We're a small rehab start-up, and I want the first powered walking exoskeletons on stroke patients this year. It's worn over ordinary clothes and the patient's own shoes, and drives both hips, knees and ankles forward and back. He keeps his own balance with a cane, or with a helper walking behind. Each joint has to give 35 N m in every stride and reach 120 degrees a second. He must be able to sit on a stool in it: 90 degrees at hip and knee, plus 15 degrees of hip extension and 15 each way at the ankle.

Patients run from 1.50 to 1.90 m and up to 100 kg, and any of them may stand on one foot. Hip width has to adjust by at least 60 mm. A therapist should resize the whole thing between patients in a quarter of an hour with hand keys. With him in it, it must pass a 700 mm door. I want 12 kg with the battery, and six hours of walking at a mean draw of 45 W. It lives indoors, but it'll get sweaty. The helper needs a stop he can reach from behind. If the controller hangs, the drives must be dead within 0.1 s, and a power cut has to let the patient down slowly, not drop him.

We'll build 15 a year. The maker is a small precision machine shop with one fitter, who builds each unit at a bench. Nobody there will cut steel moulds or press tools for us, and we'll be changing settings and swapping parts in the field, so it has to come apart again.

## Design

**What the legs must do, and what they must not**

First I decide whether the machine carries the patient. With 100 kg on one bent leg and the thigh 15 degrees off plumb, the knee sees 981 N x 0.425 m x sin 15 = 108 N m, three times the torque asked for. So it doesn't carry him. His weight goes through his shoe and a footplate into the floor, and the drives only swing and support the limbs. The load cases are 35 N m reversing in each stride, a momentary peak, 1,000 N on one sole, and 100 N sideways at a knee, which I add for stumbles.

**Where the six drives sit**

Motors at the waist with cables to the joints would slim the legs. But 35 N m on a pulley of 40 mm radius is 875 N of cable pull, led past a hip that turns 120 degrees, and its friction would spoil any torque reading. I put one drive on each joint's axis. Six nearly equal modules also suit one fitter and quick swaps.

A flat 60 mm motor gives 0.22 N m and 4,250 rpm at 24 V. Through 160 to 1, with a third lost, that is 23 N m without end. On a 22.4 V pack it is 4,250 x 22.4 / 24 / 160 x 6, or just over 148 degrees a second. A planetary reducer needs three stages of about 5.4 to 1. At some 15 mm a stage, that is 45 mm against 19 for a short-cup strain wave set with its hub, and it brings backlash. The strain wave set, size 20, bears 28 N m rated, 64 repeated and 95 for a moment. So a stride's 35 N m sits in its repeated range, and I cap the peak at 92. That leaves 3 % for the gauges' error, to be proved by calibration.

A 50 x 66 x 8 crossed roller bearing carries the output. With the link at its longest, 100 N at the knee gives 48.5 N m, or 2 x 48.5 / 0.057 = 1.7 kN on the rollers, against 7.2 kN static. The cup is held to the hub by eight M4 screws, whose friction grips about 8 x 4.7 kN x 0.15 x 12 mm = 68 N m. That is only 6 % over the 64 N m limit in walking, on an assumed friction, so the grip must be tested; four pins take what goes beyond.

The end stops are two opposite dogs on the hub, inside the sealed barrel where no finger reaches. At 92 N m each takes 92 / (2 x 0.0293) = 1,570 N, and being opposite they put no side load on the bearing.

**Knowing angle and torque**

The output arm is its own torque sensor: four gauges sit on the flanks of a neck 28 deep and 8 thick. The thickness is there for sideways load: 100 N x (485 - 34) mm / (28 x 8² / 6) = 151 MPa. A toothed belt, 96 to 40 teeth, turns a potentiometer, so 120 degrees of hip use 288 of its 340. At the hip I set it 90 mm from the axis, which leaves 28 mm between arm and pulley with the hip fully bent. ISO 13854 asks 25 for a finger.

**Bars that grow**

Thigh and shank are each about 0.245 of stature, so 368 to 466 mm. Nested round tubes hold their angle only by the clamp, and a 30 mm tube stands further out than a flat pair. I use a flat bar, 25 x 8, in a channel 30 wide, locked by two M6 screws in holes 10 mm apart. Two pairs of threads in the flat bar give 355 to 485 mm. Two small screws running in side grooves keep the bars together while the length is set.

The lower cuff hangs inward of the channel and twists it. An open channel with a 2.5 web has a torsion constant near 234 mm⁴. Swelling the web to 5 between housing and locking screws, less a groove for the screw heads, would bring about 800, but by my estimate a stride's load would work it close to its fatigue limit. I make it 6.5, which brings about 1,590 by the same sum. The rims beside the groove are short, so I count on only a quarter less shear.

Each joint stands 16 mm further in than the one above. Four curved carriers a leg, lined with foam and closed by hook-and-loop straps, hold the limb. At the ankle four rows of holes set the height from 80 to 110 mm.

**The pelvis**

A rear bar holds two bows that slide between its lips, each hip moving 15 in and 25 out. Hip torque twists a bow where it crosses the back. At 26 x 9.53 mm, 92 N m gives 92,000 / (0.262 x 26 x 9.53²) = 149 MPa of shear, against 290 at yield. A stride's 35 N m reverses 57 MPa, so the bow's tapped holes need a fatigue test. A 6.35 plate would see about 310 and fail. A 3 mm polypropylene shell, keyed to this frame at three points, spreads the load round the waist.

**Making fifteen**

Metal structure is 7075-T6, which yields at 503 MPa. The bow's 149 MPa of shear equals 258 in tension, which would leave 6061-T6, at 276, almost nothing in hand. Housings, arms, bars and foot brackets are milled, and hubs and motor flanges turned first. Each housing's gear and bearing seats are finished in one set-up, so they run true.

Carriers, bows and footplates are laser-cut and rolled cold, which asks for wide bends. The 4.76 mm footplate has 48 inside its bends, so its skin stretches 4.76 / (2 x 48 + 4.76) = 4.7 %. Battery box, lid and motor caps are printed in nylon powder, and the board guards in clear resin. Foam, cork, rubber and webbing are cut flat. The shell is draped hot over a simple form. Nothing needs a steel mould.

**Power and wiring**

The battery is seven lithium iron phosphate cells, 22.4 V and 16 Ah, in the box behind the waist. Each leg has a 15 A fuse for its 3 x 4.2 = 12.6 A, then a transistor switch and a relay in series. Each stays on only while the controller toggles a line of its own. The stop button, on the box's side wall, opens both by wire. A relay at rest lays a resistor across the leg, so the motors brake.

A six-core cable runs down each leg in three lengths, from board to board. Its loops, 375 mm at the hip and 365 at the knee, are cut for the longest bars.

**Putting it together**

The fitter gauges and wires each arm on the bench. Hub and bearing go into the housing over the stop ring, then the clamp ring, seal and arm. Gear and motor follow from outside, then sensor, board, guard and cap. Three modules are joined by bars, both legs are bolted to the pelvic frame, and shell, box and cables come last. An angle belt slips off over the arm once its bar or foot is removed and the gauge lead is unplugged and untied from the housing; at the knee the upper shank cuff comes off first, as it covers the bar's screws. The board's plugs come out with the guard on.

**Check against the brief**

- 35 N m at each joint: to be tested. Motor and gear give it in a stride, but the motor holds only 23 N m without end, and its heat under the printed cap must be measured. A break in an outer bar could trip him, so the bars must be fatigue-tested.
- 120 degrees a second: met at the rated 23 N m, with 148. At a stride's 35 N m on a low pack it isn't shown, and must be tested.
- Travel: met. Hip 100 and 20, knee 100, ankle 20 each way; the drive slows over the last 10.
- 1.50 to 1.90 m: met, links 355 to 485.
- 100 kg on one foot: to be tested on the footplate, as is strap length on large limbs.
- Hip width: met, 80 mm.
- 700 mm door: met without the harness's frame. The caps stand 74 outside the housings' datum, so 440 + 2 x 74 = 588 at the widest setting. That leaves a rolling frame 56 mm a side, so it must be tried in the doorway.
- 12 kg: missed. Battery, motors, gears and bearings alone are 3.5 + 6 x 0.68 = 7.6 kg. I estimate 14.8 kg, plus 0.3 of wiring. That's 15.1 kg, before the cradle and the belt covers: will you accept more than that?
- Six hours: met. A 12 Ah pack would give 22.4 x 12 / 45 = 5.97 h, with nothing in hand for ageing. The 16 Ah pack is 0.9 kg heavier, and with a fifth lost it gives 0.8 x 22.4 x 16 / 45 = 6.4 h. An aged pack must still be timed at 45 W.
- Helper's stop: met, on the right wall of the box behind the waist. Shut-off after a hang is 21 ms by design, to be tested. That covers the main board only. When a joint board hangs, the main board must notice its silence on the CAN pair and stop toggling within 0.1 s, which isn't shown yet.
- Slow let-down: to be tested. There is no holding brake, so a loaded knee sinks. If his own leg gives way it's missed, as 108 N m is past the gear's 95: he must walk in a harness hung from a rail or rolling frame. A cane or helper alone won't do, and I need your agreement to that.
- Resizing in a quarter of an hour: fourteen M6 screws set lengths, width and ankle height, and the shell's three keys are eased when the width changes; to be timed.
- Sweat: to be tested. Joint boards must be lacquered all over but for their sockets, as their guards are no seal. Carriers, cuff spacers, joint pulleys and the pelvic frame's bows, rear bar, spacer and keys must be anodised, as sweat pits bare 7075. Neither is in the model yet.
- Comes apart again: met for drives, bars, cuffs, feet and boards, which are screwed on. Foam, treads and insoles are glued, and straps riveted or sewn, so those are replaced and not reused.
- No steel tools: met, as told above. Fifteen a year with one fitter is a unit every 3.5 weeks; his hours aren't worked out, and must be timed on the first.
- Own clothes and shoes: to be tried, with the widest shoes on a plate 104 wide at the ball.
- On patients this year: not shown. The changes and tests named here come first, as does the approval that use on patients needs.

Some weak spots remain. The stops are rigid, so they don't cover a runaway at full speed. Each joint board therefore has a separate circuit that brakes a joint nearing its stop too fast, and checks the angle against the motor's Hall sensors in case the belt breaks. It must be tested at full speed with a leg's weight on the joint. The angle belts run bare and can nip, so keeping fingers safe is missed there: each belt needs a cover that leaves the hip's 25 mm. The hip's arm passes only 0.4 mm inside its belt, so how much further in it must be set has to be worked out together with the cover. The outer bars still twist a few degrees under a stride's load. The printed box is the first thing to break if someone leans hard on its rear edge, by my estimate at about 430 N. A patient's 981 N could bring the battery down, so that need is missed, and a metal cradle on the rear bar must carry the load. It brings 981 x 0.146 = 143 N m into the bar, so the cradle, its screws and its way past the cables under the box have to be worked out together.

The belt covers, the hip arm set further in and the cradle aren't in the model that follows. They hold up its release, as do the tests of the outer bars, the bows, the braking circuit and the shut-off after a hang.

design.py (build123d, millimetres) builds the pieces and their assembly, and ends with product, the parts list, where each made piece names the folder of its shop programs. Its other words: bodies: what moves as one, the first standing still; joins: how the copies of a body hold; joints: a tree, each at 0 in the pose drawn; stops: copies that meet at the end of a range; couples: gears, screws, belts and cables; order: each copy with the way it comes from, and how far; show: about six seconds of the product at work; carries: the load of its use; yearly: how many are made in a year; spec: the ratings, loads, sizes and flows of such a product; drives: what moves each axis; balances: it walks, flies, swims or balances; harnesses: wires and cables with their ends, holds and runs, cut to length; tolerances: datums, sizes and fits that matter, by piece. Part 1 of 4:

FILE: design.py
"""Six-joint gait exoskeleton. The wearer walks toward -x; his left side is -y."""
import math
from collections import defaultdict, namedtuple
from functools import cache

from build123d import *


# ---------------------------------------------------------------- skeleton
LEFT, RIGHT = -1, 1
SIDES = {"left": LEFT, "right": RIGHT}
HIP_Y = 195  # from the middle to the hip housing's inner face
THIGH, SHANK, ANKLE_HEIGHT = 425, 405, 110
PELVIS_LEAN = 15
# Swings count forward from the straight leg.
SWING = {"hip": (-20, 100), "knee": (-100, 3), "ankle": (-20, 20)}
POSE = {LEFT: {"hip": 2, "knee": -22, "ankle": 5}, RIGHT: {"hip": 16, "knee": -9, "ankle": 8}}
RATED_TORQUE, STRIDE_TORQUE, PEAK_TORQUE, SPEED = 23, 35, 92, 148
# The gear is guarded by its joint board: 11 A and 64 N m at most in walking, and a comparator on the gauges that lets the motor go just over the peak, whichever side drives.
# The board slows a joint to 10 degrees a second over the last 10 before each stop, which the gear takes within its rating.
# A separate circuit on it brakes a joint that nears its stop too fast, and checks the angle against the motor's Hall sensors.

# ---------------------------------------------------------------- screws and stock
PITCH = {2.5: 0.45, 3: 0.5, 4: 0.7, 5: 0.8, 6: 1}
CLEAR = {2.5: 2.7, 3: 3.4, 4: 4.5, 5: 5.5, 6: 6.6}
SINK = 2.24  # ISO 10642 head, in diameters
LEAD_IN, FIT, SLIDE = 0.5, 0.02, 0.1
RIVET_D, RIVET_HOLE, RIVET_HEAD, RIVET_RISE, RIVET_EDGE = 4, 4.2, 7, 2.4, 9
WASHER_D, WASHER_T, RIVET_WASHER_D, WIDTH_WASHER_T = 15, 1, 12, 1.6  # ISO 7093 M5 on plastic and M4 on webbing; ISO 7089 M6
DOWEL_D, DOWEL_L = 5, 12  # ISO 8734, m6
WEBBING_T, STRAP_W = 1.5, 25
TURN_BACK, STRAP_LAP, NAP = 185, 66, 0.7  # straps close by hook and loop, which bears 2 N a mm of lap
STRAP_END, SEAM_LAP = 20, 30  # webbing beyond a rivet, and under a box stitch

# ---------------------------------------------------------------- joint module: z runs outward along the axis, y up the upper link
BEARING_D, BEARING_OD, BEARING_W, BEARING_PITCH, BEARING_ROLLER = 50, 66, 8, 57, 2  # crossed roller bearing
BEARING_PROUD, BEARING_NIP, CLAMP_T = 1, 0.15, 2.5  # it stands out of the housing and centres the clamp ring, which stops short of the housing
GEAR_RATIO, GEAR_OD, GEAR_PD, GEAR_L, GEAR_RING_W = 160, 70, 50.8, 14, 6  # size 20 short-cup strain wave set
GEAR_PCD, GEAR_SCREWS = 62, 12
CUP_Z, CUP_BOSS, CUP_BOSS_T, CUP_BORE, CUP_PCD, CUP_SCREWS, CUP_WALL = 10.5, 32, 3, 16, 24, 8, 0.6
CUP_PIN_D, CUP_PIN_L, CUP_PIN_PCD = 3, 8, 27
CUP_PIN_HOLE = 3.1  # the pilot alone centres the cup; its screws grip for the torque of walking, and the pins take what goes beyond
GEAR_Z = CUP_Z + GEAR_L - GEAR_RING_W
CAM_Z, CAM_D, CAM_W, CAM_HUB, CAM_HUB_H, CAM_SET_Z = 19.5, 48.8, 5, 18, 10, 6.7
MOTOR_D, MOTOR_L, MOTOR_BASE, MOTOR_SHAFT, MOTOR_FLAT, MOTOR_PCD, MOTOR_THREAD = 60, 38, 8, 8, 3.5, 38, 7.5
MOTOR_TAB_R, MOTOR_TAB_W, MOTOR_TAB_H, MOTOR_TAB_ANGLE = 44, 18, 6, 45  # the leads leave forward and down
BARREL_D, BARREL_L = 74, 32
WEB_BORE, RELIEF_D, RELIEF, SCALLOP_D, SCALLOP_PCD, SCALLOP_Z = 55, 61, 0.5, 10, 59, 11.5
RIBS, RIB_PCD, RIB_D, RIB_BLEND, RIB_THREAD = 8, 77, 7, 5, 8
RIB_ANGLES = [(k + 0.5) * 360 / RIBS for k in range(RIBS)]
STEM_W, STEM_L, STEM_T, STEM_CORNER = 37, 106, 7, 4  # the housing's arm, which takes the bar
STEM_Z = BARREL_L - STEM_T
ROOT_Y, ROOT_Z = 48, 12
LIP_Y, LIP_H = 64, 2.5
STEM_SCREWS = (59, 97)
STEM_WINDOW = (73, 22, 15)  # centre, width, length
STEM_POCKET, STEM_POCKET_AT, STEM_FLOOR = (8, 20), (10, 93.5), 1.2  # under the bar
LUG_X, LUG_Y, LUG_W, LUG_HOLE = 31, 53, 9, 4  # eyes for cable ties
POCKET_R = 3.5
FLANGE_T, SPIGOT_L, FLANGE_BORE, FLANGE_RECESS, FLANGE_WEB = 3, 4, 20, (50, 65), 1.5
FLANGE_POCKET_R, FLANGE_POCKET_W, FLANGE_POCKET_ARC = 17.5, 12, 36
ORING_D, ORING_CORD, GROOVE_W, GROOVE_DEPTH = 67, 1.5, 2, 1.2
SEAL_D, SEAL_OD, SEAL_W = 55, 61, 2.5  # a slim size that the seal's maker cuts to order
STOP_T, STOP_PLAY = 4, 0.4  # the stop ring lies inside the barrel, behind the bearing
WEB_Z = BEARING_W + STOP_T
DOG_BORE, DOG_D, DOG_HALF, DOG_CORNER = 52, 62.2, 14, 0.5  # the hub's two stop dogs: diameters, and half the angle of each
STOP_PIN_PCD, STOP_PIN_ANGLE = 60.5, {"hip": 45, "knee": -45, "ankle": 45}
STOP_PIN_DEPTH = CUP_PIN_L - STOP_T + RELIEF
HUB_Z, HUB_COLLAR, HUB_COLLAR_T, HUB_PILOT_H, HUB_BORE, HUB_PCD, HUB_SCREWS, HUB_EYE = 1.5, 54, 2, 3, 12, 40, 6, 8
HUB_SEAT = BEARING_D + 0.01  # k5
HUB_POSITION = 0.02  # the zone for the cup's pilot and for its pins' seats
ARM_Z, ARM_T, ARM_DISC, ARM_W, ARM_L, ARM_BLEND = -15, 8, 59, 16, 110, 8
ARM_FACE, ARM_TOP = ARM_Z + ARM_T, HUB_Z - 0.2  # the pilot stops short of the hub, so that the screws clamp the bearing's inner ring
ARM_BACK, ARM_HOLLOW, ARM_FLOOR, ARM_WELL, ARM_WELL_PCD, ARM_HEAD_D, ARM_HEAD_Z = -10, 30, 1.5, 10, 39, 7.5, -5.5
ARM_WELL_R, WELL_ANGLES = 18, (30, 150, 210, 330)  # four bays widen the hollow between the screws
NECK_W, SPINE_W, JOINT_PAD_D, JOINT_PAD_T = 28, 36, 40, 8  # the pad lies between the wearer's joint and the arm
ARM_SHOULDER_Y, ARM_PAD_Y, ARM_SCREW_Y, ARM_CUFF_Y = 64, 68, (74, 94), 94
ANKLE_SCREW_Y, ANKLE_PIN_X, ANKLE_PIN_L, ANKLE_HEAD_W, ANKLE_LAP = 66, 11.5, 14, 34, 28
GAUGE, GAUGE_Y, GAUGE_STAGGER = (4, 4.8, 0.2), (34, 39.5), 1.2  # two on each flank of the neck
TERMINAL, TERMINAL_X, TERMINAL_Y = (5, 5, 0.6), 3, 57
ARM_EAR_X, ARM_EAR_Y, ARM_TIE_X, ARM_TIE_Y, TIE_HOLE = 21, (50, 59.5), 17.5, 53.5, 3.4  # the gauge lead is tied to an ear, clear of the face that takes the foot bracket
BELT_PITCH, BELT_W, BELT_Z = 2, 3, -5.1  # GT2
BELT_BACK, BELT_LAND, TOOTH_DEPTH, TOOTH_D = 0.38, 0.25, 0.75, 1.2
JOINT_TEETH, SENSOR_TEETH = 96, 40
PULLEY_BORE, PULLEY_FLAT, PULLEY_W, PULLEY_PRESS = 56, 0.4, 3.8, 0.09
PULLEY_OD = round(JOINT_TEETH * BELT_PITCH / math.pi - 2 * BELT_LAND, 1)
Sensor = namedtuple("Sensor", "name teeth reach angle bracket_t")  # the belt, its centre distance, how far it leans forward of the upper link, and its bracket's sheet
SENSOR = Sensor("Sensor", 130, 59.3, 45, 2.66)
HIP_SENSOR = Sensor("Hip sensor", 160, 90.2, 36, 3.42)  # leaves fingers the 25 mm of ISO 13854 when the wearer sits
POT_D, POT_L, POT_BUSH, POT_BUSH_L, POT_SHAFT, POT_SHAFT_L, POT_FLAT, POT_LUG_H, POT_LUG_PITCH = 22, 13, 10, 7, 6, 20, 2.5, 4, 4
SENSOR_PULLEY_Z, SENSOR_FLANGE, SENSOR_FLANGE_T, SENSOR_FACE, SENSOR_HUB, SENSOR_L, SENSOR_SET_Z = -7.7, 28, 0.8, 3.6, 14, 11, 8.2
BRACKET_Y, BRACKET_W, BRACKET_SCREW_X, BRACKET_SLOT = 44, 8.8, 6, 2
BOARD_T, BOARD_CORNER, BOARD_SPACER = 1.6, 2, 5
JOINT_BOARD, JOINT_BOARD_Y, JOINT_BOARD_HOLES = (52, 48), 65, [(-14, -20), (14, -20), (0, 20)]
BOARD_Z = BARREL_L + BOARD_SPACER
GUARD_WALL, GUARD_ROOM, GUARD_PLAY, GUARD_SKIRT, GUARD_BOSS, GUARD_HOLE = 1, 3, 0.3, 1.2, 6, 2.9  # a clear guard lies close over each joint board
BULK_DOME, BUS_HOOD, FOOT_HOOD, HOOD_CORNER = (10, 11.2), (14.2, 14, 9.5), (10.6, 5.6, 4.8), 0.5  # its room for the tall parts
MOTOR_WINDOW, LATCH_NOTCH, LATCH_ROOM, WINDOW_SHIFT = (17.2, 10), (7, 8), 1.4, -0.5  # the sockets' bodies stand off the middle of their pins
GUARD_FOOT, GUARD_FOOT_Y = (1.4, 3), (-20, 0, 20)  # ribs in its sides stand on the board's rim
GUARD_PAD, GUARD_PAD_Y = (24, 18, 0.6), -10  # its deck is thicker over the transistors
GUARD_H = GUARD_ROOM + GUARD_WALL
CAP_D, CAP_L, CAP_WALL, CAP_EDGE, CAP_EAR_T, CAP_DISH, CAP_DISH_DEPTH = 68, 39, 1.4, 3, 2, 56, 0.4
CAP_SEAM_Z, CAP_SEAM_W = 16, 0.8
RATING_PLATE, RATING_PLATE_T, RATING_PLATE_Z = (36, 17), 0.25, 26.5
CAP_EARS = [67.5, 157.5, 247.5]  # from the motor's leads
CAP_VENTS, CAP_VENT, CAP_VENT_Z = range(150, 211, 15), (3, 14), 26.5  # opposite the leads' notch
FLANGE_SCREWS = RIB_ANGLES[::2]

# ---------------------------------------------------------------- telescopic bars
BAR_W, BAR_H, BAR_WEB, BAR_FROM, BAR_TO = 30, 10.5, 2.5, 49, 295  # measured up from the lower axis
BAR_SWELL, BAR_SWELL_Y, BAR_RUN_OUT = 4, (110, 262), 3  # the lower cuff twists the channel in every stride, so its web is 6.5 thick between housing and locking screws
HEAD_WAY_W, HEAD_WAY_FROM, HEAD_WAY_R = 14.3, 125, 1.5  # the locking screws' heads lie in a groove of the swell
BAR_HOLES = range(163, 284, 10)  # set the link from 355 to 485
STEP = 16  # each joint stands this much further in than the one above
INNER_W, INNER_T, INNER_FROM, INNER_TO = 25, 8, ARM_PAD_Y, 240  # measured down from the upper axis
INNER_Z = STEM_Z - STEP - BAR_WEB - INNER_T
INNER_NOSE, INNER_EYE, INNER_SLOT, INNER_SLOT_Y = 1, 14, (38, 7), 135  # a lead-in at its end; an eye and a slot along the neutral axis save weight
LOCK_Y, LONG_LOCK_Y, LOCK_SPAN = 177, 217, 30  # two pairs of threads for the locking screws: the lower serves long legs
KEEPER_Y, KEEPER_GROOVE, LINK_RANGE = 252, (4, 2), (355, 485)  # two screws run in grooves, and keep the bars together while their length is set
BLOCK_W, BLOCK_L, BLOCK_H, BLOCK_FLOOR, BLOCK_GAP, BLOCK_THREAD = 24.8, 32, 30, 4.5, 13, 10
BLOCK_CORE_X, BLOCK_CORE_D, BLOCK_CORE_L = 3.6, 6, 15  # its posts are drilled hollow from the bar's side
SPACER_T, SPACER_L, SPACER_SCREW_Y = 6.35, 28, 6
CUFF_SCREW_Y = 11

# ---------------------------------------------------------------- cuffs: x forward, z toward the limb
# lap: the strap's tail, which leaves enough to close on a wearer of 100 kg. pad_at: how far the pad is slid along the strap, 0 to 1.
Cuff = namedtuple("Cuff", "back_r back_flat front_r front_angle lap pad_l pad_w pad_at")
CUFFS = {"Upper thigh": Cuff(66, 24, 60, 28, 146, 95, 60, {LEFT: 0.8, RIGHT: 0.4}), "Lower thigh": Cuff(50, 28, 48, 36, 146, 95, 58, {LEFT: 0.9, RIGHT: 0.6}),
         "Upper shank": Cuff(48, 16, 40, 45, 106, 80, 54, {LEFT: 1, RIGHT: 1}), "Lower shank": Cuff(40, 10, 28, 52, 86, 70, 44, {LEFT: 0.9, RIGHT: 1})}
CARRIER_T, CARRIER_W, CARRIER_BACK_W, CARRIER_SEAT, CARRIER_END, CARRIER_RETURN = 3.04, 38, 20, 8, 19, 35
CARRIER_WIDE_TO = 55  # degrees round the back
FOAM_T, LINER_MARGIN, HEAD_ROOM = 5, 2, 9
TAB_T, TAB_W, TAB_NOSE, TAB_SLOT_X, TAB_SLOT_W, TAB_BAR = 1.21, 33, 10, 16, 4, 5
TAB_FOLD = TAB_SLOT_X + TAB_SLOT_W / 2 + 1.4
STRAP_LEAD = 4
LOOP_T, LOOP_W, LOOP_FOOT, LOOP_IN = 0.5, 8, 7, 20  # two loops hold each pad on its strap, this far in from its ends
LOOP_PLAY, TAIL_NAP = 0.6, 1.5  # they pass round the strap alone: its tail closes over them, and peels off freely

# ---------------------------------------------------------------- foot: x forward, z up from the plate's underside
FOOT_IN = 70  # the foot's middle, inward of the ankle housing
PLATE_T, TREAD_T, INSOLE_T, SOLE_LINER_T, PLATE_SINK = 4.76, 3, 5, 2, 1  # the screws' heads lie a little under the plate's face
HEEL_X, TOE_X, HEEL_HALF, BALL_HALF, HEEL_CORNER = -49, 196, 45, 52, 13
PLATE_R = 48  # inside both bends: 7075-T6 takes ten thicknesses cold
SPRING_X, SPRING_ANGLE = 155, 10  # the toe turns up, and is open to longer shoes
HEEL_W, HEEL_ANGLE, HEEL_TOP, HEEL_GAP = 36, 105, 6, 1.5
HEEL_RIM = 10  # round the heel stop's window
FootStrap = namedtuple("FootStrap", "x half rise radius")  # half: the plate's edge there
INSTEP, FOREFOOT, STRAP_LEAN, STRAP_FOOT = FootStrap(63, HEEL_HALF, 86, 42), FootStrap(128, BALL_HALF, 68, 34), 22, 8
TOE_LOOP_R, TOE_STRAP_R, TOE_SEAM, TOE_LAP, FLAP_ANGLE = 12, 3, 22, 38, 85
FOOT_BRACKET_T, FOOT_BRACKET_W, FOOT_BRACKET_TOP, FOOT_BRACKET_FROM, FOOT_BRACKET_R, FOOT_HEIGHTS = 7, 88, 34, 22, 3, range(80, 111, 10)
TUNNEL_X, TUNNEL_W, TUNNEL_H, TUNNEL_DOOR, FOOT_TIE = 24, 4, 3.8, 14, (20, 27)  # the switches' lead passes under the bracket
FOOT_SCREWS = [(x, y) for x in (-36, 0, 36) for y in (27, 38)]
PLATE_WINDOWS = [(-12, 13, 42, 16), (-18, 33, 20, 14), (179, 27, 18, 20)]  # x, y, length, width: at heel and tip only, where it bends least
SWITCH_D, SWITCH_T, SWITCH_TAIL, SWITCH_TAIL_W, SWITCH_X = 18, 0.4, 68, 7, (-38, 116)  # film switches at heel and ball

# ---------------------------------------------------------------- pelvis: x backward, z up from the hip axes
BRACE_T, BRACE_R, BRACE_BACK, BRACE_SIDE = 3, 95, 70, 24  # inside radius; half the flats at back and side
BRACE_X = BRACE_SIDE + BRACE_R + BRACE_T
# Half outlines, unrolled from the middle of the back: length, height, corner radius.
BRACE_EDGE = [(110, 66, 300), (284, 56, 55), (336, 130, 22), (312, 212, 20), (200, 186, 400), (90, 180, 400)]
LINER_EDGE = [(110, 60, 300), (287, 49, 60), (336, 104, 50), (420, 100, 12), (406, 184, 14), (312, 222, 60), (200, 192, 400), (90, 186, 400)]
LINER_T, COVER_T, COVER_INSET = 6, 1, 7
COVER_WINDOW, COVER_WINDOW_X, COVER_WINDOW_Z = (256, 72, 15), 133, 110  # length, height and corner: the foam needs no facing where the shell hides it
BELT_HEIGHT, WAIST_BELT_W, BELT_RIVET_ANGLE, BELT_RIVET_Z, BELT_FOLD_ANGLE = 166, 38, 13, 11, 42.8
BELT_TAIL_ANGLE = 68  # the tail runs on round the right side, and so closes on waists up to 1,170
CHAFE_T, CHAFE_W, CHAFE_FROM, CHAFE_TO, CHAFE_LIP = 1.52, 48, 7, 32, 26
FRAME_T, FRAME_Z, BOW_W, BOW_END = 9.53, 158, 26, 23  # the hip's torque twists the bow
BOW_LIP, BOW_PLAY, BOW_CORNER = 3, 0.08, 2  # lips on rear bar and hip bar key its milled edges
BOW_SCREWS = [(x, y) for x in (-9, 9) for y in (-6.2, 6.2)]
WIDTH_SCREWS, WIDTH_TRAVEL = (32, 54), (-15, 25)  # each hip can be set in or out
REAR_HALF, REAR_W, REAR_T, BRACE_SPACER_W = 88, BOW_W + 2 * BOW_LIP, 8, 15
REAR_SWELLS, WASHER_WAY, BRACE_THREAD = ((116, 5), (52, 8)), 13, 11  # length and height: the hips twist its middle, which is thicker but for the washers' way
REAR_LEG_W, REAR_LEG_T, REAR_ROOT_W, REAR_RIB_W, REAR_RIB_L = 11, 5.5, 15, 4, 52  # a rib doubles each leg where the box's moment enters
SIDE_KEY_L, BACK_KEY_L, KEY_W, KEY_RIM, KEY_FLANGE_T = 16, 32, 10, 5, 2.5  # flanged keys spread the frame's load in the shell
HIP_BAR_T, HIP_BAR_KNEE, HIP_BAR_BLEND, HIP_BAR_EYE = 9, 108, 8, (24, 16)
HIP_BAR_Z, REAR_X = BRACE_BACK + BRACE_R + BRACE_T + FRAME_T - HIP_Y, BRACE_X + FRAME_T + REAR_T

# ---------------------------------------------------------------- box: x to the wearer's right, y up, z backward
BOX_W, BOX_H, BOX_D, BOX_WALL, BOX_FLOOR, BOX_CORNER, BOX_Z = 250, 112, 144, 1.8, 2.5, 3, 81
BOX_SCREWS, BOX_PAD_W, BOX_PAD_T, BOX_RIB_W = [(x, y) for x in (-38, 38) for y in (-26, 40)], 24, 4, 4
LID_T, LID_LIP, LID_PLAY, POST_D, POST_L = 1.8, 3, 0.3, 9, 10
LID_HOLE = 3.8  # for M3: box and lid shrink differently in sintering
LID_SCREWS = [(x * (BOX_W / 2 - 5.5), y * (BOX_H / 2 - 5.5)) for x in (-1, 1) for y in (-1, 1)]
INSERT_L = {3: 6, 2.5: 5}
BATTERY, BATTERY_X, BED_Z, BAY_Z = (165, 100, 128), -32, 9, 8  # the ribs of its bed stand over the box screws' heads
TRAY_T, TRAY_PLAY, TRAY_H, TRAY_TAB_Y, TRAY_TAB_W, BATTERY_EDGE = 2, 0.5, 118, 38, 10, 3  # a foam tray takes up a pack that is 2 mm over size
FENCE_L, FENCE_H = 22, 70
BATTERY_Y, BATTERY_Z = BOX_WALL + TRAY_T + (BATTERY[1] - BOX_H) / 2, BED_Z + TRAY_T
BATTERY_RIBS, BRIDGES, BRIDGE_W = (-42, 26), (-90, 10), 8
MAIN_BOARD, MAIN_BOARD_AT, MAIN_BOARD_HOLES = (56, 44), (87, 30), [(x, y) for x in (-24.5, 24.5) for y in (-18.5, 18.5)]
POWER_BOARD, POWER_BOARD_AT, POWER_BOARD_HOLES = (66, 58), (88.5, -23), [(side * x, y) for side in (-1, 1) for x, y in ((22.5, -25.5), (29.5, 25.5))]
ROCKER_AT, ROCKER_CUT, ROCKER_DEPTH = (-24, 84), (28.5, 22), 17  # y and z on the right-hand wall
STOP_AT, STOP_D, STOP_DEPTH = (24, 84), 16, 28
CHARGE_AT, CHARGE_D, CHARGE_DEPTH = (2, 56), 12, 14
CAN_AT, CAN_D, CAN_DEPTH = (34, 52), 8, 12
GLAND_X, GLAND_Z, GLAND_D, GLAND_L = {LEFT: 84, RIGHT: 108}, 56, 12, 22
PANEL_PLAY, PANEL_NUT_H, TAG_L = 0.2, 3, 5
TIE_BRIDGE_X, TIE_BRIDGE_Z, TIE_BRIDGE_H = (-10, -85), 22, 4

# ---------------------------------------------------------------- electrics: the sockets' pins in their order
VOLTS, CABLE_D = 22.4, 6.5
BUS_X, BUS_PEG_Y, BUS_PEG = 12, 19.4, 3  # the pegs of the two Micro-Fit headers
BULK_X, BULK_Y, SOCKET_Y = 19.3, -12, {"Motor": -18, "Angle": -0.4, "Gauges": 6.4, "Foot": 13.2}  # the joint board's two capacitors and its upright sockets
BUS_PINS = ["+24V", "+24V", "CAN_H", "GND", "GND", "CAN_L"]
MOTOR_PINS = ["U", "V", "+5V", "W", "HALL1", "HALL2", "HALL3", "GND"]
ANGLE_PINS = ["+3V3", "ANGLE", "GND"]
GAUGE_PINS = ["+3V3", "GAUGE_P", "GAUGE_N", "GND", "GND"]  # the last takes the screen, which isn't listed as a core
FOOT_PINS = ["HEEL", "GND", "TOE", "GND"]
LINK_PINS = ["COIL", "RELAY_BEAT", "LEFT_L", "LEFT_H", "GND", "RIGHT_L", "RIGHT_H", "POWER_BEAT", "LOGIC"]
HOST_PINS = ["HOST_H", "HOST_L", "GND"]

BASE = (Align.CENTER, Align.CENTER, Align.MIN)
HANG = (Align.CENTER, Align.CENTER, Align.MAX)
FLIP = Rot(180, 0, 0)


# ================================================================ features
def sin(a):
    return math.sin(math.radians(a))


def cos(a):
    return math.cos(math.radians(a))


def bolt_circle(pcd, angles):
    angles = [360 * k / angles for k in range(angles)] if isinstance(angles, int) else angles
    return [(pcd / 2 * cos(a), pcd / 2 * sin(a)) for a in angles]


def halfway(count):
    return [(k + 0.5) * 360 / count for k in range(count)]


def level(z):
    return Plane.XY.offset(z)


def underside(z):
    return Plane((0, 0, z), x_dir=(-1, 0, 0), z_dir=(0, 0, -1))


def disc(d, z0, z1, mode=Mode.ADD):
    with Locations((0, 0, z0)):
        Cylinder(d / 2, z1 - z0, align=BASE, mode=mode)


def bore(d, z0, z1):
    disc(d, z0, z1, Mode.SUBTRACT)


def drill(points, d):
    with Locations(*points):
        Hole(d / 2)


def tap_blind(plane, points, d, depth):
    with Locations(plane), Locations(*points):
        Cylinder(d / 2, depth, align=HANG, mode=Mode.SUBTRACT)
        Cylinder((d - PITCH[d]) / 2, depth + 2 * PITCH[d], align=HANG, mode=Mode.SUBTRACT)


def pin_seats(plane, points, d, depth):
    """Reamed under size, for a press fit at every tolerance; the pin stops on the floor."""
    with Locations(plane), Locations(*points):
        Cylinder((d - FIT) / 2, depth, align=HANG, mode=Mode.SUBTRACT)


def countersink(plane, points, d, deeper=0):
    with Locations(plane), Locations(*points):
        Hole(CLEAR[d] / 2)
        Cone(d / 2, SINK * d / 2 + deeper, (SINK - 1) * d / 2 + deeper, align=HANG, mode=Mode.SUBTRACT)


def lead_in(part, *rims, size=LEAD_IN):
    """Chamfers the round edges given by diameter and height."""
    rounds = part.edges().filter_by(GeomType.CIRCLE)
    chamfer([e for e in rounds for d, z in rims if abs(e.radius - d / 2) < 1e-4 and abs(e.arc_center.Z - z) < 1e-4], size)


def outline(corners):
    """A polygon whose corners are x, y and, where rounded, a radius."""
    with BuildSketch() as shape:
        turn = sum(a[0] * b[1] - b[0] * a[1] for a, b in zip(corners, corners[1:] + corners[:1]))
        Polygon(*[c[:2] for c in corners[::1 if turn > 0 else -1]], align=None)
        for x, y, radius in [c for c in corners if len(c) == 3]:
            fillet(shape.vertices().sort_by_distance((x, y, 0))[0], radius)
    return shape.sketch


def about_x(half):
    return half + [(x, -y, *r) for x, y, *r in reversed(half)]


def about_y(half):
    return half + [(-x, y, *r) for x, y, *r in reversed(half)]


def keyway(middle, width, mouth, floor):
    """The section between two lips, with a lead-in at its mouth."""
    half, lead = width / 2, math.copysign(LEAD_IN, floor - mouth)
    return outline([(middle + x, z) for x, z in about_y([(half, floor), (half, mouth + lead), (half + LEAD_IN, mouth)])])


def on_circle(sketch, d):
    """The corners at which something stands out from a circle about the origin."""
    return [v for v in sketch.vertices() if abs(math.hypot(v.X, v.Y) - d / 2) < 1e-4 and abs(v.Y) > 1e-4]


# ---------------------------------------------------------------- sheet, webbing and foam: a flat blank and its flanges
Blank = namedtuple("Blank", "flat t flanges", defaults=[()])
# A flange leaves the blank's flat part at x, y along heading. Its run lists straight lengths and bends (inside radius, angle; + folds up).
Flange = namedtuple("Flange", "x y heading run width", defaults=[1000])


def k_factor(radius, t):
    return 0.38 if radius <= t else 0.43 if radius <= 3 * t else 0.5


def unrolled(run, t):
    return sum(math.radians(abs(m[1])) * (m[0] + k_factor(m[0], t) * t) if isinstance(m, tuple) else m for m in run)


def after(run, t):
    """Where the sheet's underside lies at the end of a run."""
    place = Location()
    for move in run:
        if isinstance(move, tuple):
            axis = move[0] + t if move[1] > 0 else -move[0]
            place = place * Pos(0, 0, axis) * Rot(0, -move[1], 0) * Pos(0, 0, -axis)
        else:
            place = place * Pos(move, 0, 0)
    return place


def bent(face, radius, angle, t):
    """A face of the blank that starts at x = 0, bent round a radius with its edges square to the sheet."""
    way, neutral = math.copysign(1, angle), radius + k_factor(radius, t) * t
    axis = radius + t if angle > 0 else -radius
    half = math.radians(abs(angle)) / 2

    def ray(wire):
        def spot(p, reach):
            return Vector(reach * math.tan(p.X / neutral - half), p.Y, -way * reach)

        def trace(edge, reach):
            a, b = edge @ 0, edge @ 1
            if edge.geom_type == GeomType.LINE and min(abs(a.X - b.X), abs(a.Y - b.Y)) < 1e-6:
                return Edge.make_line(spot(a, reach), spot(b, reach))
            return Edge.make_spline([spot(edge @ (k / 16), reach) for k in range(17)], parameters=list(range(17)))

        return Solid.make_loft([Wire([trace(e, reach) for e in wire.edges()]) for reach in (0.9 * radius * math.cos(half), radius + 2 * t)], ruled=True)

    box = face.bounding_box()
    across = Plane((0, box.min.Y - 1, 0), x_dir=(0, 0, way), z_dir=(0, 1, 0))
    tube = Solid.make_cylinder(radius + t, box.size.Y + 2, across) - Solid.make_cylinder(radius, box.size.Y + 2, across)
    piece = (tube & ray(face.outer_wire())).solids()[0]
    for hole in face.inner_wires():
        piece -= ray(hole)
    return Pos(0, 0, axis) * Rot(0, -angle / 2, 0) * piece


def folded(blank):
    """The blank with all its flanges bent."""
    def zone(start, length, width):
        return start * Pos(length / 2, 0) * Face.make_rect(length, width)

    pieces, rest = [], blank.flat
    for flange in blank.flanges:
        flat = formed = Pos(flange.x, flange.y) * Rot(0, 0, flange.heading)
        rest = rest - zone(flat, 1000, flange.width)
        for move in flange.run:
            parts = math.ceil(abs(move[1]) / 120) if isinstance(move, tuple) else 1
            for step in [(move[0], move[1] / parts) if isinstance(move, tuple) else move] * parts:
                length = unrolled([step], blank.t)
                for face in (blank.flat & zone(flat, length, flange.width)).faces():
                    face = flat.inverse() * face
                    pieces.append(formed * (bent(face, *step, blank.t) if isinstance(step, tuple) else Solid.extrude(face, (0, 0, blank.t))))
                flat, formed = flat * Pos(length, 0), formed * after([step], blank.t)
    with BuildPart() as sheet:
        add([Solid.extrude(face, (0, 0, blank.t)) for face in rest.faces()] + pieces)
    return sheet.part


def both_ways(half, run):
    return [Flange(half, 0, 0, run), Flange(-half, 0, 180, run)]


def band(x0, x1, width, holes=(), corner=3):
    with BuildSketch() as strip:
        with Locations(((x0 + x1) / 2, 0)):
            RectangleRounded(x1 - x0, width, corner)
        if holes:
            with Locations(*holes):
                Circle(RIVET_HOLE / 2, mode=Mode.SUBTRACT)
    return strip.sketch


# ================================================================ joint module
@cache
def ribbed():
    """The barrel with its eight screw ribs."""
    with BuildSketch() as barrel:
        Circle(BARREL_D / 2)
        with Locations(*bolt_circle(RIB_PCD, RIB_ANGLES)):
            Circle(RIB_D / 2)
        fillet(on_circle(barrel, BARREL_D), RIB_BLEND)
    return barrel.sketch


LUG_HOLES = [(side * (LUG_X - LUG_W / 2), LUG_Y) for side in (-1, 1)]
BRACKET_SCREWS = [(side * BRACKET_SCREW_X, BRACKET_Y) for side in (-1, 1)]
BOARD_SCREWS = [(x, y + JOINT_BOARD_Y) for x, y in JOINT_BOARD_HOLES]
STOP_PIN_SEATS = bolt_circle(STOP_PIN_PCD, halfway(4))
SCALLOPS = bolt_circle(SCALLOP_PCD, [a for a in halfway(GEAR_SCREWS) if a not in halfway(4)])  # save weight between the screws, as the wells do
STEM_POCKETS = [(side * STEM_POCKET_AT[0], STEM_POCKET_AT[1]) for side in (-1, 1)]
WELLS, HUB_PINS = bolt_circle(ARM_WELL_PCD, WELL_ANGLES), bolt_circle(ARM_WELL_PCD, (90, 270))
CUP_PINS = bolt_circle(CUP_PIN_PCD, halfway(CUP_SCREWS)[::2])


def stop_pins(joint, side):
    return bolt_circle(STOP_PIN_PCD, [side * STOP_PIN_ANGLE[joint] + turn for turn in (0, 180)])


def make_joint_housing():
    half, lug_low, lug_high = STEM_W / 2, LUG_Y - LUG_W / 2, LUG_Y + LUG_W / 2
    stem = outline(about_y([(half, BARREL_D / 2), (half, lug_low, RIB_BLEND), (LUG_X, lug_low, STEM_CORNER), (LUG_X, lug_high, STEM_CORNER),
                            (half, lug_high, RIB_BLEND), (half, STEM_L, STEM_CORNER / 2)]))
    with BuildPart() as housing:
        extrude(level(BEARING_PROUD) * ribbed(), BARREL_L - BEARING_PROUD)
        with BuildSketch(level(ROOT_Z)) as root:
            Circle(BARREL_D / 2)
            Rectangle(STEM_W, ROOT_Y, align=(Align.CENTER, Align.MIN))
            fillet(on_circle(root, BARREL_D), RIB_BLEND)
        extrude(amount=BARREL_L - ROOT_Z)
        extrude(level(STEM_Z) * stem, STEM_T)
        with BuildSketch(level(STEM_Z)):  # two lips key the bar
            add(stem)
            Rectangle(2 * LUG_X, 2 * LIP_Y, mode=Mode.SUBTRACT)
        extrude(amount=-LIP_H)
        extrude(Plane.XZ.offset(-STEM_L) * keyway(0, BAR_W + SLIDE, STEM_Z - LIP_H, STEM_Z), STEM_L - LIP_Y, mode=Mode.SUBTRACT)
        with BuildSketch(level(STEM_Z)), Locations(*STEM_POCKETS):
            RectangleRounded(*STEM_POCKET, POCKET_R)
        extrude(amount=STEM_T - STEM_FLOOR, mode=Mode.SUBTRACT)
        with BuildSketch(level(STEM_Z)), Locations((0, STEM_WINDOW[0])):
            RectangleRounded(*STEM_WINDOW[1:], POCKET_R)
        extrude(amount=STEM_T, mode=Mode.SUBTRACT)
        bore(WEB_BORE, 0, BARREL_L)
        bore(BEARING_OD, 0, WEB_Z)  # H7: takes the stop ring, then the bearing
        bore(GEAR_OD, GEAR_Z, BARREL_L)  # H7: centres both the toothed ring and the motor flange
        lead_in(housing, (BEARING_OD, BEARING_PROUD), (GEAR_OD, BARREL_L))
        with Locations(*SCALLOPS):
            bore(SCALLOP_D, SCALLOP_Z, GEAR_Z)
        pin_seats(underside(WEB_Z), STOP_PIN_SEATS, CUP_PIN_D, STOP_PIN_DEPTH)
        drill(bolt_circle(GEAR_PCD, GEAR_SCREWS), 3)
        tap_blind(level(BARREL_L), bolt_circle(RIB_PCD, RIB_ANGLES), 3, RIB_THREAD)
        tap_blind(underside(BEARING_PROUD), bolt_circle(RIB_PCD, RIB_ANGLES), 3, RIB_THREAD)
        tap_blind(underside(ROOT_Z), BRACKET_SCREWS, 3, RIB_THREAD)
        drill([(0, y) for y in STEM_SCREWS], 6)
        tap_blind(level(BARREL_L), BOARD_SCREWS, 2.5, RIB_THREAD)
        drill(LUG_HOLES, LUG_HOLE)
    return housing.part


def make_motor_flange():
    """The motor's face lies on z = 0."""
    pockets = [CenterArc((0, 0), FLANGE_POCKET_R, a - FLANGE_POCKET_ARC / 2, FLANGE_POCKET_ARC) for a in halfway(3)]
    with BuildPart() as flange:
        extrude(ribbed(), FLANGE_T)
        disc(GEAR_OD - FIT, -SPIGOT_L, 0)
        with BuildSketch(level(-(SPIGOT_L + GROOVE_W) / 2)):  # O-ring 67 x 1.5, squeezed by a fifth
            Circle(GEAR_OD / 2)
            Circle(GEAR_OD / 2 - GROOVE_DEPTH, mode=Mode.SUBTRACT)
        extrude(amount=GROOVE_W, mode=Mode.SUBTRACT)
        bore(MOTOR_D, 0, FLANGE_T)
        bore(FLANGE_BORE, -SPIGOT_L, 0)
        with BuildSketch(level(-FLANGE_WEB)):
            Circle(FLANGE_RECESS[1] / 2)
            Circle(FLANGE_RECESS[0] / 2, mode=Mode.SUBTRACT)
            for arc in pockets:
                SlotArc(arc, FLANGE_POCKET_W)
        extrude(amount=-SPIGOT_L, mode=Mode.SUBTRACT)
        lead_in(flange, (GEAR_OD - FIT, -SPIGOT_L), (MOTOR_D, FLANGE_T), size=0.3)
        drill(bolt_circle(RIB_PCD, RIB_ANGLES), CLEAR[3])
        countersink(Plane(Pos(0, 0, -SPIGOT_L) * FLIP), bolt_circle(MOTOR_PCD, 3), 4)
    return flange.part


def stop_sectors(back, ahead, play=0):
    """What the two stop dogs sweep between two swings. They lie opposite each other, so that a stop puts no side load on the bearing."""
    start, end, far = back - DOG_HALF, ahead + DOG_HALF, DOG_D
    with BuildSketch() as sectors:
        for turn in (0, 180):
            Polygon((0, 0), *[(far * sin(a + turn), -far * cos(a + turn)) for a in (start, (start + end) / 2, end)], align=None)
        Circle(DOG_BORE / 2, mode=Mode.SUBTRACT)
        Circle(DOG_D / 2 + play, mode=Mode.INTERSECT)
        fillet(on_circle(sectors, DOG_D + 2 * play), DOG_CORNER + play)
    return sectors.sketch


def make_output_hub():
    with BuildPart() as hub:
        disc(HUB_SEAT, HUB_Z, BEARING_W)
        disc(HUB_COLLAR, BEARING_W, BEARING_W + HUB_COLLAR_T)
        extrude(level(BEARING_W + RELIEF) * stop_sectors(0, 0), STOP_T - 2 * RELIEF)
        disc(CUP_BOSS, BEARING_W, CUP_Z)
        disc(CUP_BORE - FIT, CUP_Z, CUP_Z + HUB_PILOT_H)
        lead_in(hub, (HUB_SEAT, HUB_Z), (CUP_BORE - FIT, CUP_Z + HUB_PILOT_H))
        drill([(0, 0)], HUB_BORE)
        drill(bolt_circle(CUP_PCD, CUP_SCREWS) + bolt_circle(HUB_PCD, HUB_SCREWS), 4)
        drill(WELLS, HUB_EYE)
        drill(HUB_PINS, DOWEL_D + FIT)
        pin_seats(level(CUP_Z), CUP_PINS, CUP_PIN_D, CUP_PIN_L - CUP_BOSS_T)
    return hub.part


def pulley_seat(d):
    """Two flats keep the joint's pulley, and so the angle reading, from creeping round."""
    with BuildSketch() as seat:
        Circle(d / 2)
        Rectangle(d - 2 * PULLEY_FLAT, d + 1, mode=Mode.INTERSECT)
    return seat.sketch


ARM_TIE_HOLES = [(x, -ARM_TIE_Y) for x in (-ARM_TIE_X, ARM_TIE_X)]
GAUGES = [(flank, -y, ARM_Z + ARM_T / 2 + z) for flank in (1, -1) for y, z in zip(GAUGE_Y, (-GAUGE_STAGGER, GAUGE_STAGGER))]  # sideways loads cancel in each pair


def gauged_arm(end):
    """What all output arms share: pulley seat, seal track, pilot and gauged neck. The spine behind the disc makes the neck deep enough for sideways loads."""
    ear = [(ARM_EAR_X, -ARM_EAR_Y[1], 2), (ARM_EAR_X, -ARM_EAR_Y[0], 1.5), (NECK_W / 2, -ARM_EAR_Y[0], RIB_BLEND)]
    with BuildSketch() as plate:
        Circle(ARM_DISC / 2)
        add(outline(about_y([*end, (end[-1][0], -ARM_SHOULDER_Y, RIB_BLEND), *ear, (NECK_W / 2, 0)])))
        fillet(on_circle(plate, ARM_DISC), ARM_BLEND)
    with BuildPart() as arm:
        extrude(level(ARM_BACK) * plate.sketch, ARM_FACE - ARM_BACK)
        with BuildSketch(level(ARM_Z)) as spine:
            Circle(ARM_DISC / 2)
            add(outline(about_y([(SPINE_W / 2, -2 * ARM_L), (SPINE_W / 2, -ANKLE_SCREW_Y), (NECK_W / 2, -ARM_EAR_Y[1], 10), (NECK_W / 2, 0)])))
            fillet(on_circle(spine, ARM_DISC), ARM_BLEND)
            Rectangle(SPINE_W, 2 * ARM_L, align=(Align.CENTER, Align.MAX), mode=Mode.INTERSECT)
            add(plate.sketch, mode=Mode.INTERSECT)
            Circle(JOINT_PAD_D / 2 + 1, mode=Mode.SUBTRACT)
            fillet(on_circle(spine, JOINT_PAD_D + 2), 1.5)
        extrude(amount=ARM_BACK - ARM_Z)
        extrude(level(ARM_FACE) * pulley_seat(PULLEY_BORE + PULLEY_PRESS), PULLEY_W)
        disc(SEAL_D, ARM_FACE, 0)
        disc(BEARING_D - FIT, 0, ARM_TOP)
        lead_in(arm, (SEAL_D, 0), (BEARING_D - FIT, ARM_TOP), size=0.3)
        with BuildSketch(level(ARM_BACK + ARM_FLOOR)):
            Circle(ARM_HOLLOW / 2)
            for angle in WELL_ANGLES[:2]:
                SlotCenterToCenter(2 * ARM_WELL_R, ARM_WELL, rotation=angle)
        extrude(amount=ARM_TOP - ARM_BACK, mode=Mode.SUBTRACT)
        with Locations(underside(ARM_Z)), Locations(*bolt_circle(HUB_PCD, HUB_SCREWS)):
            CounterBoreHole(CLEAR[4] / 2, ARM_HEAD_D / 2, ARM_HEAD_Z - ARM_Z)
        pin_seats(level(ARM_TOP), HUB_PINS, DOWEL_D, DOWEL_L / 2)
        drill(ARM_TIE_HOLES, TIE_HOLE)
    return arm.part


ARM_SCREWS, ARM_PINS = [(0, -y) for y in ARM_SCREW_Y], [(0, y - ARM_CUFF_Y) for y in (-CUFF_SCREW_Y, CUFF_SCREW_Y)]  # the pins carry the torque
ANKLE_SCREW, ANKLE_PINS = (0, -ANKLE_SCREW_Y), [(x, -ANKLE_SCREW_Y) for x in (-ANKLE_PIN_X, ANKLE_PIN_X)]


def make_output_arm():
    with BuildPart() as arm:
        add(gauged_arm([(ARM_W / 2, -ARM_L, 2), (ARM_W / 2, -ARM_SCREW_Y[1], 30), (INNER_W / 2, -ARM_SCREW_Y[0], 10)]))
        with BuildSketch(level(ARM_FACE)), Locations((0, -(ARM_PAD_Y + ARM_L) / 2)):  # the pad reaches out to the inner bar
            RectangleRounded(ARM_W, ARM_L - ARM_PAD_Y, 2)
        extrude(amount=INNER_Z - ARM_FACE)
        countersink(underside(ARM_Z), ARM_SCREWS, 5)
        drill(ARM_PINS, 4)  # behind the pins, threads for a cuff
        pin_seats(level(INNER_Z), ARM_PINS, DOWEL_D, DOWEL_L / 2)
    return arm.part


def make_ankle_arm():
    with BuildPart() as arm:
        add(gauged_arm([(ANKLE_HEAD_W / 2, -ANKLE_SCREW_Y - ANKLE_LAP / 2, 10)]))
        drill([ANKLE_SCREW], 6)
        pin_seats(underside(ARM_Z), ANKLE_PINS, DOWEL_D, ANKLE_PIN_L / 2)
    return arm.part


def joint_pad_blank():
    with BuildSketch() as pad:
        Circle(JOINT_PAD_D / 2)
    return Blank(pad.sketch, JOINT_PAD_T)


def make_joint_pad():
    return folded(joint_pad_blank())

def make_clamp_ring():
    """Clamps the bearing's outer ring, which centres it, and holds the seal."""
    rim = BEARING_PROUD - BEARING_NIP
    with BuildPart() as ring:
        extrude(level(-CLAMP_T) * ribbed(), CLAMP_T + rim)
        bore(SEAL_OD, -CLAMP_T, 0)
        bore(BEARING_OD + 2 * FIT, 0, rim)
        lead_in(ring, (SEAL_OD, -CLAMP_T), (BEARING_OD + 2 * FIT, rim), size=0.3)
        drill(bolt_circle(RIB_PCD, RIB_ANGLES), CLEAR[3])
    return ring.part


def stop_ring(joint):
    """The bearing's shoulder, with two lands that end the dogs' travel behind the seal, where no finger or cloth reaches.
    Forward is +x: it is turned over for the left leg, and its two pins take it one way up only."""
    with BuildPart() as ring:
        disc(BEARING_OD - SLIDE, 0, STOP_T)
        lead_in(ring, (BEARING_OD - SLIDE, 0), (BEARING_OD - SLIDE, STOP_T), size=0.3)
        bore(WEB_BORE, 0, STOP_T)
        for z in (0, STOP_T - RELIEF):  # either face touches the bearing's outer ring only
            bore(RELIEF_D, z, z + RELIEF)
        extrude(stop_sectors(*SWING[joint], STOP_PLAY), STOP_T, mode=Mode.SUBTRACT)
        drill(stop_pins(joint, RIGHT), CUP_PIN_D + FIT)
    return ring.part


def make_hip_stop_ring():
    return stop_ring("hip")


def make_knee_stop_ring():
    return stop_ring("knee")


def make_ankle_stop_ring():
    return stop_ring("ankle")


def pulley_grooves(od, teeth):
    return bolt_circle(od - 2 * TOOTH_DEPTH + TOOTH_D, teeth)


def toothed(od, teeth):
    with BuildSketch() as wheel:
        Circle(od / 2)
        with Locations(*pulley_grooves(od, teeth)):
            Circle(TOOTH_D / 2, mode=Mode.SUBTRACT)
    return wheel.sketch


def make_joint_pulley():
    with BuildPart() as pulley:
        extrude(toothed(PULLEY_OD, JOINT_TEETH), PULLEY_W)
        extrude(pulley_seat(PULLEY_BORE), PULLEY_W, mode=Mode.SUBTRACT)
        chamfer(pulley.faces().sort_by(Axis.Z)[0].inner_wires()[0].edges(), LEAD_IN)
    return pulley.part


def sensor_at(sensor):
    return sensor.reach * sin(sensor.angle), sensor.reach * cos(sensor.angle)


def sensor_bracket_blank(sensor):
    elbow = (STEM_W / 2, BRACKET_Y)
    with BuildSketch() as bracket:
        for start, end in (((-BRACKET_SCREW_X - BRACKET_SLOT, BRACKET_Y), elbow), (elbow, sensor_at(sensor))):
            SlotCenterPoint((Vector(start) + Vector(end)) / 2, end, BRACKET_W)
        with Locations(sensor_at(sensor)):
            Circle(POT_D / 2)
            Circle((POT_BUSH + PANEL_PLAY) / 2, mode=Mode.SUBTRACT)
        with Locations(*BRACKET_SCREWS):  # the slots tighten the belt
            SlotCenterToCenter(BRACKET_SLOT, CLEAR[3], mode=Mode.SUBTRACT)
    return Blank(bracket.sketch, sensor.bracket_t)


def make_sensor_bracket():
    return folded(sensor_bracket_blank(SENSOR))


def make_hip_sensor_bracket():
    return folded(sensor_bracket_blank(HIP_SENSOR))


def make_motor_cap():
    with BuildPart() as cap:
        disc(CAP_D, 0, CAP_L)
        fillet(cap.edges().sort_by(Axis.Z)[-1], CAP_EDGE)
        with BuildSketch(), Locations(*[Rot(0, 0, a) * Pos(CAP_D / 2, 0) for a in CAP_EARS]):
            SlotCenterToCenter(RIB_PCD - CAP_D, RIB_D)
        extrude(amount=CAP_EAR_T)
        with BuildPart(mode=Mode.SUBTRACT) as room:
            disc(CAP_D - 2 * CAP_WALL, 0, CAP_L - CAP_WALL - CAP_DISH_DEPTH)
            fillet(room.edges().sort_by(Axis.Z)[-1], CAP_EDGE - CAP_WALL)
        bore(CAP_DISH, CAP_L - CAP_DISH_DEPTH, CAP_L)
        with Locations((CAP_D / 2, 0, 0)):  # the motor's leads and its cooling air pass here
            Box(RIB_D, MOTOR_TAB_W + 2, MOTOR_BASE + MOTOR_TAB_H, align=BASE, mode=Mode.SUBTRACT)
        with BuildSketch(level(CAP_SEAM_Z)):
            Circle(CAP_D / 2)
            Circle(CAP_D / 2 - CAP_DISH_DEPTH, mode=Mode.SUBTRACT)
        extrude(amount=CAP_SEAM_W, mode=Mode.SUBTRACT)
        with Locations(*[Rot(0, 0, a) * Pos(CAP_D / 2, 0, CAP_VENT_Z) for a in CAP_VENTS]):
            Box(RIB_D, *CAP_VENT, mode=Mode.SUBTRACT)
        drill(bolt_circle(RIB_PCD, CAP_EARS), CLEAR[3])
    return cap.part


RATING_PLATE_ANGLE = math.degrees(RATING_PLATE[0] / (CAP_D / 2 + RATING_PLATE_T / 2))


def rating_plate_blank():
    return Blank(band(0, *RATING_PLATE, corner=1.5), RATING_PLATE_T, [Flange(0, 0, 0, [(CAP_D / 2, RATING_PLATE_ANGLE)])])


def make_rating_plate():
    return folded(rating_plate_blank())


def bare_board(size, holes):
    with BuildPart() as board:
        with BuildSketch():
            RectangleRounded(*size, BOARD_CORNER)
        extrude(amount=BOARD_T)
        drill(holes, CLEAR[2.5])
    return board.part


def make_joint_board():
    with BuildPart() as board:
        add(bare_board(JOINT_BOARD, JOINT_BOARD_HOLES))
        drill([(-BUS_X, BUS_PEG_Y), (BUS_X, BUS_PEG_Y)], BUS_PEG)
    return board.part


def board_guard(ankle):
    """Stands on the board's face. The socket that takes no lead stays shut in: a bus socket at the ankle, the foot's at hip and knee."""
    width, length = [size + 2 * GUARD_PLAY for size in JOINT_BOARD]
    bus_y, socket_y = (length - BUS_HOOD[1]) / 2, {name: y + WINDOW_SHIFT for name, y in SOCKET_Y.items()}
    first, last = socket_y["Angle"], socket_y["Foot" if ankle else "Gauges"] + LATCH_ROOM
    hoods = [([(0, 0)], (width, length, GUARD_ROOM), BOARD_CORNER + GUARD_PLAY), ([(-BUS_X, bus_y), (BUS_X, bus_y)], BUS_HOOD, HOOD_CORNER)]
    mouths = [(BUS_X, length / 2)]
    if not ankle:
        hoods.append(([(0, socket_y["Foot"])], FOOT_HOOD, HOOD_CORNER))
        mouths.append((-BUS_X, length / 2))
    with BuildPart() as guard:
        for wall, mode in ((GUARD_WALL, Mode.ADD), (0, Mode.SUBTRACT)):
            for spots, (hood_w, hood_l, hood_h), corner in hoods:
                with BuildSketch(level(-GUARD_SKIRT)), Locations(*spots):
                    RectangleRounded(hood_w + 2 * wall, hood_l + 2 * wall, corner + wall)
                extrude(amount=GUARD_SKIRT + hood_h + wall, mode=mode)
            with Locations((-BULK_X, BULK_Y), (BULK_X, BULK_Y)):
                disc(BULK_DOME[0] + 2 * wall, 0, BULK_DOME[1] + wall, mode)
        fillet([edge for roof in guard.faces().filter_by(Plane.XY) for edge in roof.outer_wire().edges()
                if roof.center().Z > BUS_HOOD[2] and roof.normal_at().Z > 0], GUARD_WALL)
        with Locations(*JOINT_BOARD_HOLES):
            disc(GUARD_BOSS, 0, GUARD_H)
        drill(JOINT_BOARD_HOLES, GUARD_HOLE)
        with Locations(*[(side * JOINT_BOARD[0] / 2, y) for side in (-1, 1) for y in GUARD_FOOT_Y]):
            Box(*GUARD_FOOT, GUARD_ROOM, align=BASE)
        with Locations((0, GUARD_PAD_Y, GUARD_ROOM - GUARD_PAD[2])):
            Box(*GUARD_PAD, align=BASE)
        with BuildSketch():
            with Locations((0, socket_y["Motor"])):
                RectangleRounded(*MOTOR_WINDOW, HOOD_CORNER)
            with Locations((0, (first + last) / 2)):
                RectangleRounded(FOOT_HOOD[0], last - first + FOOT_HOOD[1], HOOD_CORNER)
        extrude(amount=FOOT_HOOD[2] + GUARD_WALL, mode=Mode.SUBTRACT)
        with Locations(*mouths):  # for the bus plugs and their latches
            Box(BUS_HOOD[0], 2 * GUARD_WALL, 2 * BUS_HOOD[2], mode=Mode.SUBTRACT)
            Box(LATCH_NOTCH[0], 2 * LATCH_NOTCH[1], 2 * BUS_HOOD[2], align=BASE, mode=Mode.SUBTRACT)
    return guard.part


def make_board_guard():
    return board_guard(ankle=False)


def make_left_ankle_guard():
    return board_guard(ankle=True)


def make_right_ankle_guard():
    with BuildPart() as guard:
        mirror(make_left_ankle_guard(), Plane.YZ)
    return guard.part


def make_main_board():
    return bare_board(MAIN_BOARD, MAIN_BOARD_HOLES)


def make_power_board():
    return bare_board(POWER_BOARD, POWER_BOARD_HOLES)


# ================================================================ bars
KEEPERS = [Pos(side * BAR_W / 2, KEEPER_Y, -BAR_WEB - INNER_T / 2) * Rot(0, 90 * side, 0) for side in (-1, 1)]
LOCK_SCREWS, LONG_LOCK_SCREWS = [[(0, y - middle) for y in (-LOCK_SPAN / 2, LOCK_SPAN / 2)] for middle in (LOCK_Y, LONG_LOCK_Y)]
CUFF_SCREWS, SPACER_SCREWS = [[(0, -y), (0, y)] for y in (CUFF_SCREW_Y, SPACER_SCREW_Y)]
INNER_CUFF_SCREWS = [(x, y - LOCK_Y) for x, y in SPACER_SCREWS]


def make_outer_bar():
    """The seats of the housing and of the locking screws lie on z = 0, the lower axis at y = 0."""
    length = BAR_TO - BAR_FROM
    with BuildPart() as bar:
        with BuildSketch(Plane.XZ.offset(-BAR_TO)):
            with Locations((0, BAR_SWELL)):
                Rectangle(BAR_W, BAR_H + BAR_SWELL, align=(Align.CENTER, Align.MAX))
            add(keyway(0, INNER_W + SLIDE, -BAR_H, -BAR_WEB), mode=Mode.SUBTRACT)
        extrude(amount=length)
        with BuildSketch(Plane.YZ):
            for y, edge in zip(BAR_SWELL_Y, (Align.MAX, Align.MIN)):
                with Locations((y, 0)):
                    RectangleRounded(length, BAR_H, BAR_RUN_OUT, align=(edge, Align.MIN))
        extrude(amount=BAR_W / 2, both=True, mode=Mode.SUBTRACT)
        with BuildPart(mode=Mode.SUBTRACT) as groove:
            with BuildSketch(), Locations((0, HEAD_WAY_FROM + length / 2)):
                SlotOverall(length, HEAD_WAY_W, rotation=90)
            extrude(amount=BAR_H)
            fillet(groove.edges().group_by(Axis.Z)[0], HEAD_WAY_R)
        drill([(0, y) for y in (*STEM_SCREWS, *BAR_HOLES)], CLEAR[6])
        drill(KEEPERS[:1], 3)
    return bar.part


def make_inner_bar():
    (shortest, longest), (groove_w, groove_depth) = LINK_RANGE, KEEPER_GROOVE
    with BuildPart() as bar:
        with Locations((0, -(INNER_FROM + INNER_TO) / 2)):
            Box(INNER_W, INNER_TO - INNER_FROM, INNER_T, align=BASE)
        chamfer(bar.edges().filter_by(Axis.Z).group_by(Axis.Y)[0], INNER_NOSE)
        with BuildSketch(Plane.YZ.offset(-INNER_W / 2), Plane.YZ.offset(INNER_W / 2)), Locations((KEEPER_Y - (shortest + longest) / 2, INNER_T / 2)):
            SlotCenterToCenter(longest - shortest, groove_w)
        extrude(amount=groove_depth, both=True, mode=Mode.SUBTRACT)
        drill(LOCK_SCREWS + LONG_LOCK_SCREWS, 6)
        drill([(0, -LONG_LOCK_Y)], INNER_EYE)
        with BuildSketch(), Locations((0, -INNER_SLOT_Y)):
            SlotOverall(*INNER_SLOT, rotation=90)
        extrude(amount=INNER_T, mode=Mode.SUBTRACT)
        drill(INNER_CUFF_SCREWS, 4)
        drill(ARM_SCREWS, 5)
        drill(ARM_PINS, DOWEL_D + FIT)
    return bar.part


def cuff_spacer_blank():
    """Sets the upper thigh cuff in from the bars, clear of the channel's flanges."""
    with BuildSketch() as spacer:
        RectangleRounded(BLOCK_W - 2 * PANEL_PLAY, SPACER_L, 4)
        with Locations(*SPACER_SCREWS):
            Circle(CLEAR[4] / 2, mode=Mode.SUBTRACT)
    return Blank(spacer.sketch, SPACER_T)


def make_cuff_spacer():
    return folded(cuff_spacer_blank())


BLOCK_CORES = [(x * BLOCK_CORE_X, y * (BLOCK_L + BLOCK_GAP) / 4) for x in (-1, 1) for y in (-1, 1)]


def make_cuff_block():
    """Sets a lower cuff in from the bar, so that its liner keeps the limb off the joint's arm."""
    post = (BLOCK_L - BLOCK_GAP) / 2
    with BuildPart() as block:
        with BuildSketch():
            RectangleRounded(BLOCK_W, BLOCK_L, 5)
        extrude(amount=BLOCK_FLOOR)
        with BuildSketch(), GridLocations(0, BLOCK_GAP + post, 1, 2):
            RectangleRounded(2 * CARRIER_SEAT, post, 3)
        extrude(amount=BLOCK_H)
        drill([(0, 0)], CLEAR[6])
        tap_blind(level(BLOCK_H), CUFF_SCREWS, 4, BLOCK_THREAD)
        with Locations(*BLOCK_CORES):
            bore(BLOCK_CORE_D, 0, BLOCK_CORE_L)
    return block.part


# ================================================================ cuffs
def cuff_runs(cuff, inset=0):
    """A carrier's two ends: forward to the strap tab, and round the back of the limb."""
    return [(cuff.front_r - inset, cuff.front_angle), CARRIER_END], [(cuff.back_r - inset, 90), cuff.back_flat, (cuff.back_r - inset, CARRIER_RETURN), CARRIER_END]


def cuff_screws(size):
    return SPACER_SCREWS if size == "Upper thigh" else CUFF_SCREWS


def cuff_seat(size):
    return BLOCK_W / 2 - PANEL_PLAY if size == "Upper thigh" else CARRIER_SEAT


def cuff_band(size, t, inset, margin, screw_hole, rivet_hole):
    seat, (ahead, behind) = cuff_seat(size), cuff_runs(CUFFS[size], inset)
    front, back = seat + unrolled(ahead, t), -seat - unrolled(behind, t)
    wide, narrow = CARRIER_W / 2 + margin, CARRIER_BACK_W / 2
    wide_to, narrow_from = [-seat - unrolled(run, t) for run in ([(behind[0][0], CARRIER_WIDE_TO)], [behind[0], behind[1] / 4])]
    with BuildSketch() as strip:  # the carrier narrows as its load falls; the liner stays wide
        add(outline(about_x([(front, wide, 8), (back, wide, 15)] if margin else [(front, wide, 8), (wide_to, wide, 60), (narrow_from, narrow, 60), (back, narrow, 8)])))
        with Locations(*cuff_screws(size)):
            Circle(screw_hole / 2, mode=Mode.SUBTRACT)
        with Locations((front - RIVET_EDGE, 0), (back + RIVET_EDGE, 0)):
            Circle(rivet_hole / 2, mode=Mode.SUBTRACT)
    return Blank(strip.sketch, t, [Flange(seat, 0, 0, ahead), Flange(-seat, 0, 180, behind)])


def carrier_blank(size):
    return cuff_band(size, CARRIER_T, 0, 0, CLEAR[4], RIVET_HOLE)


def liner_blank(size):
    return cuff_band(size, FOAM_T, FOAM_T, LINER_MARGIN, HEAD_ROOM, HEAD_ROOM)


def cuff_rivets(size):
    """The two rivets' places on the carrier's outer face."""
    return [Rot(0, 0, heading) * after([cuff_seat(size), *run, -RIVET_EDGE], CARRIER_T) for heading, run in zip((0, 180), cuff_runs(CUFFS[size]))]
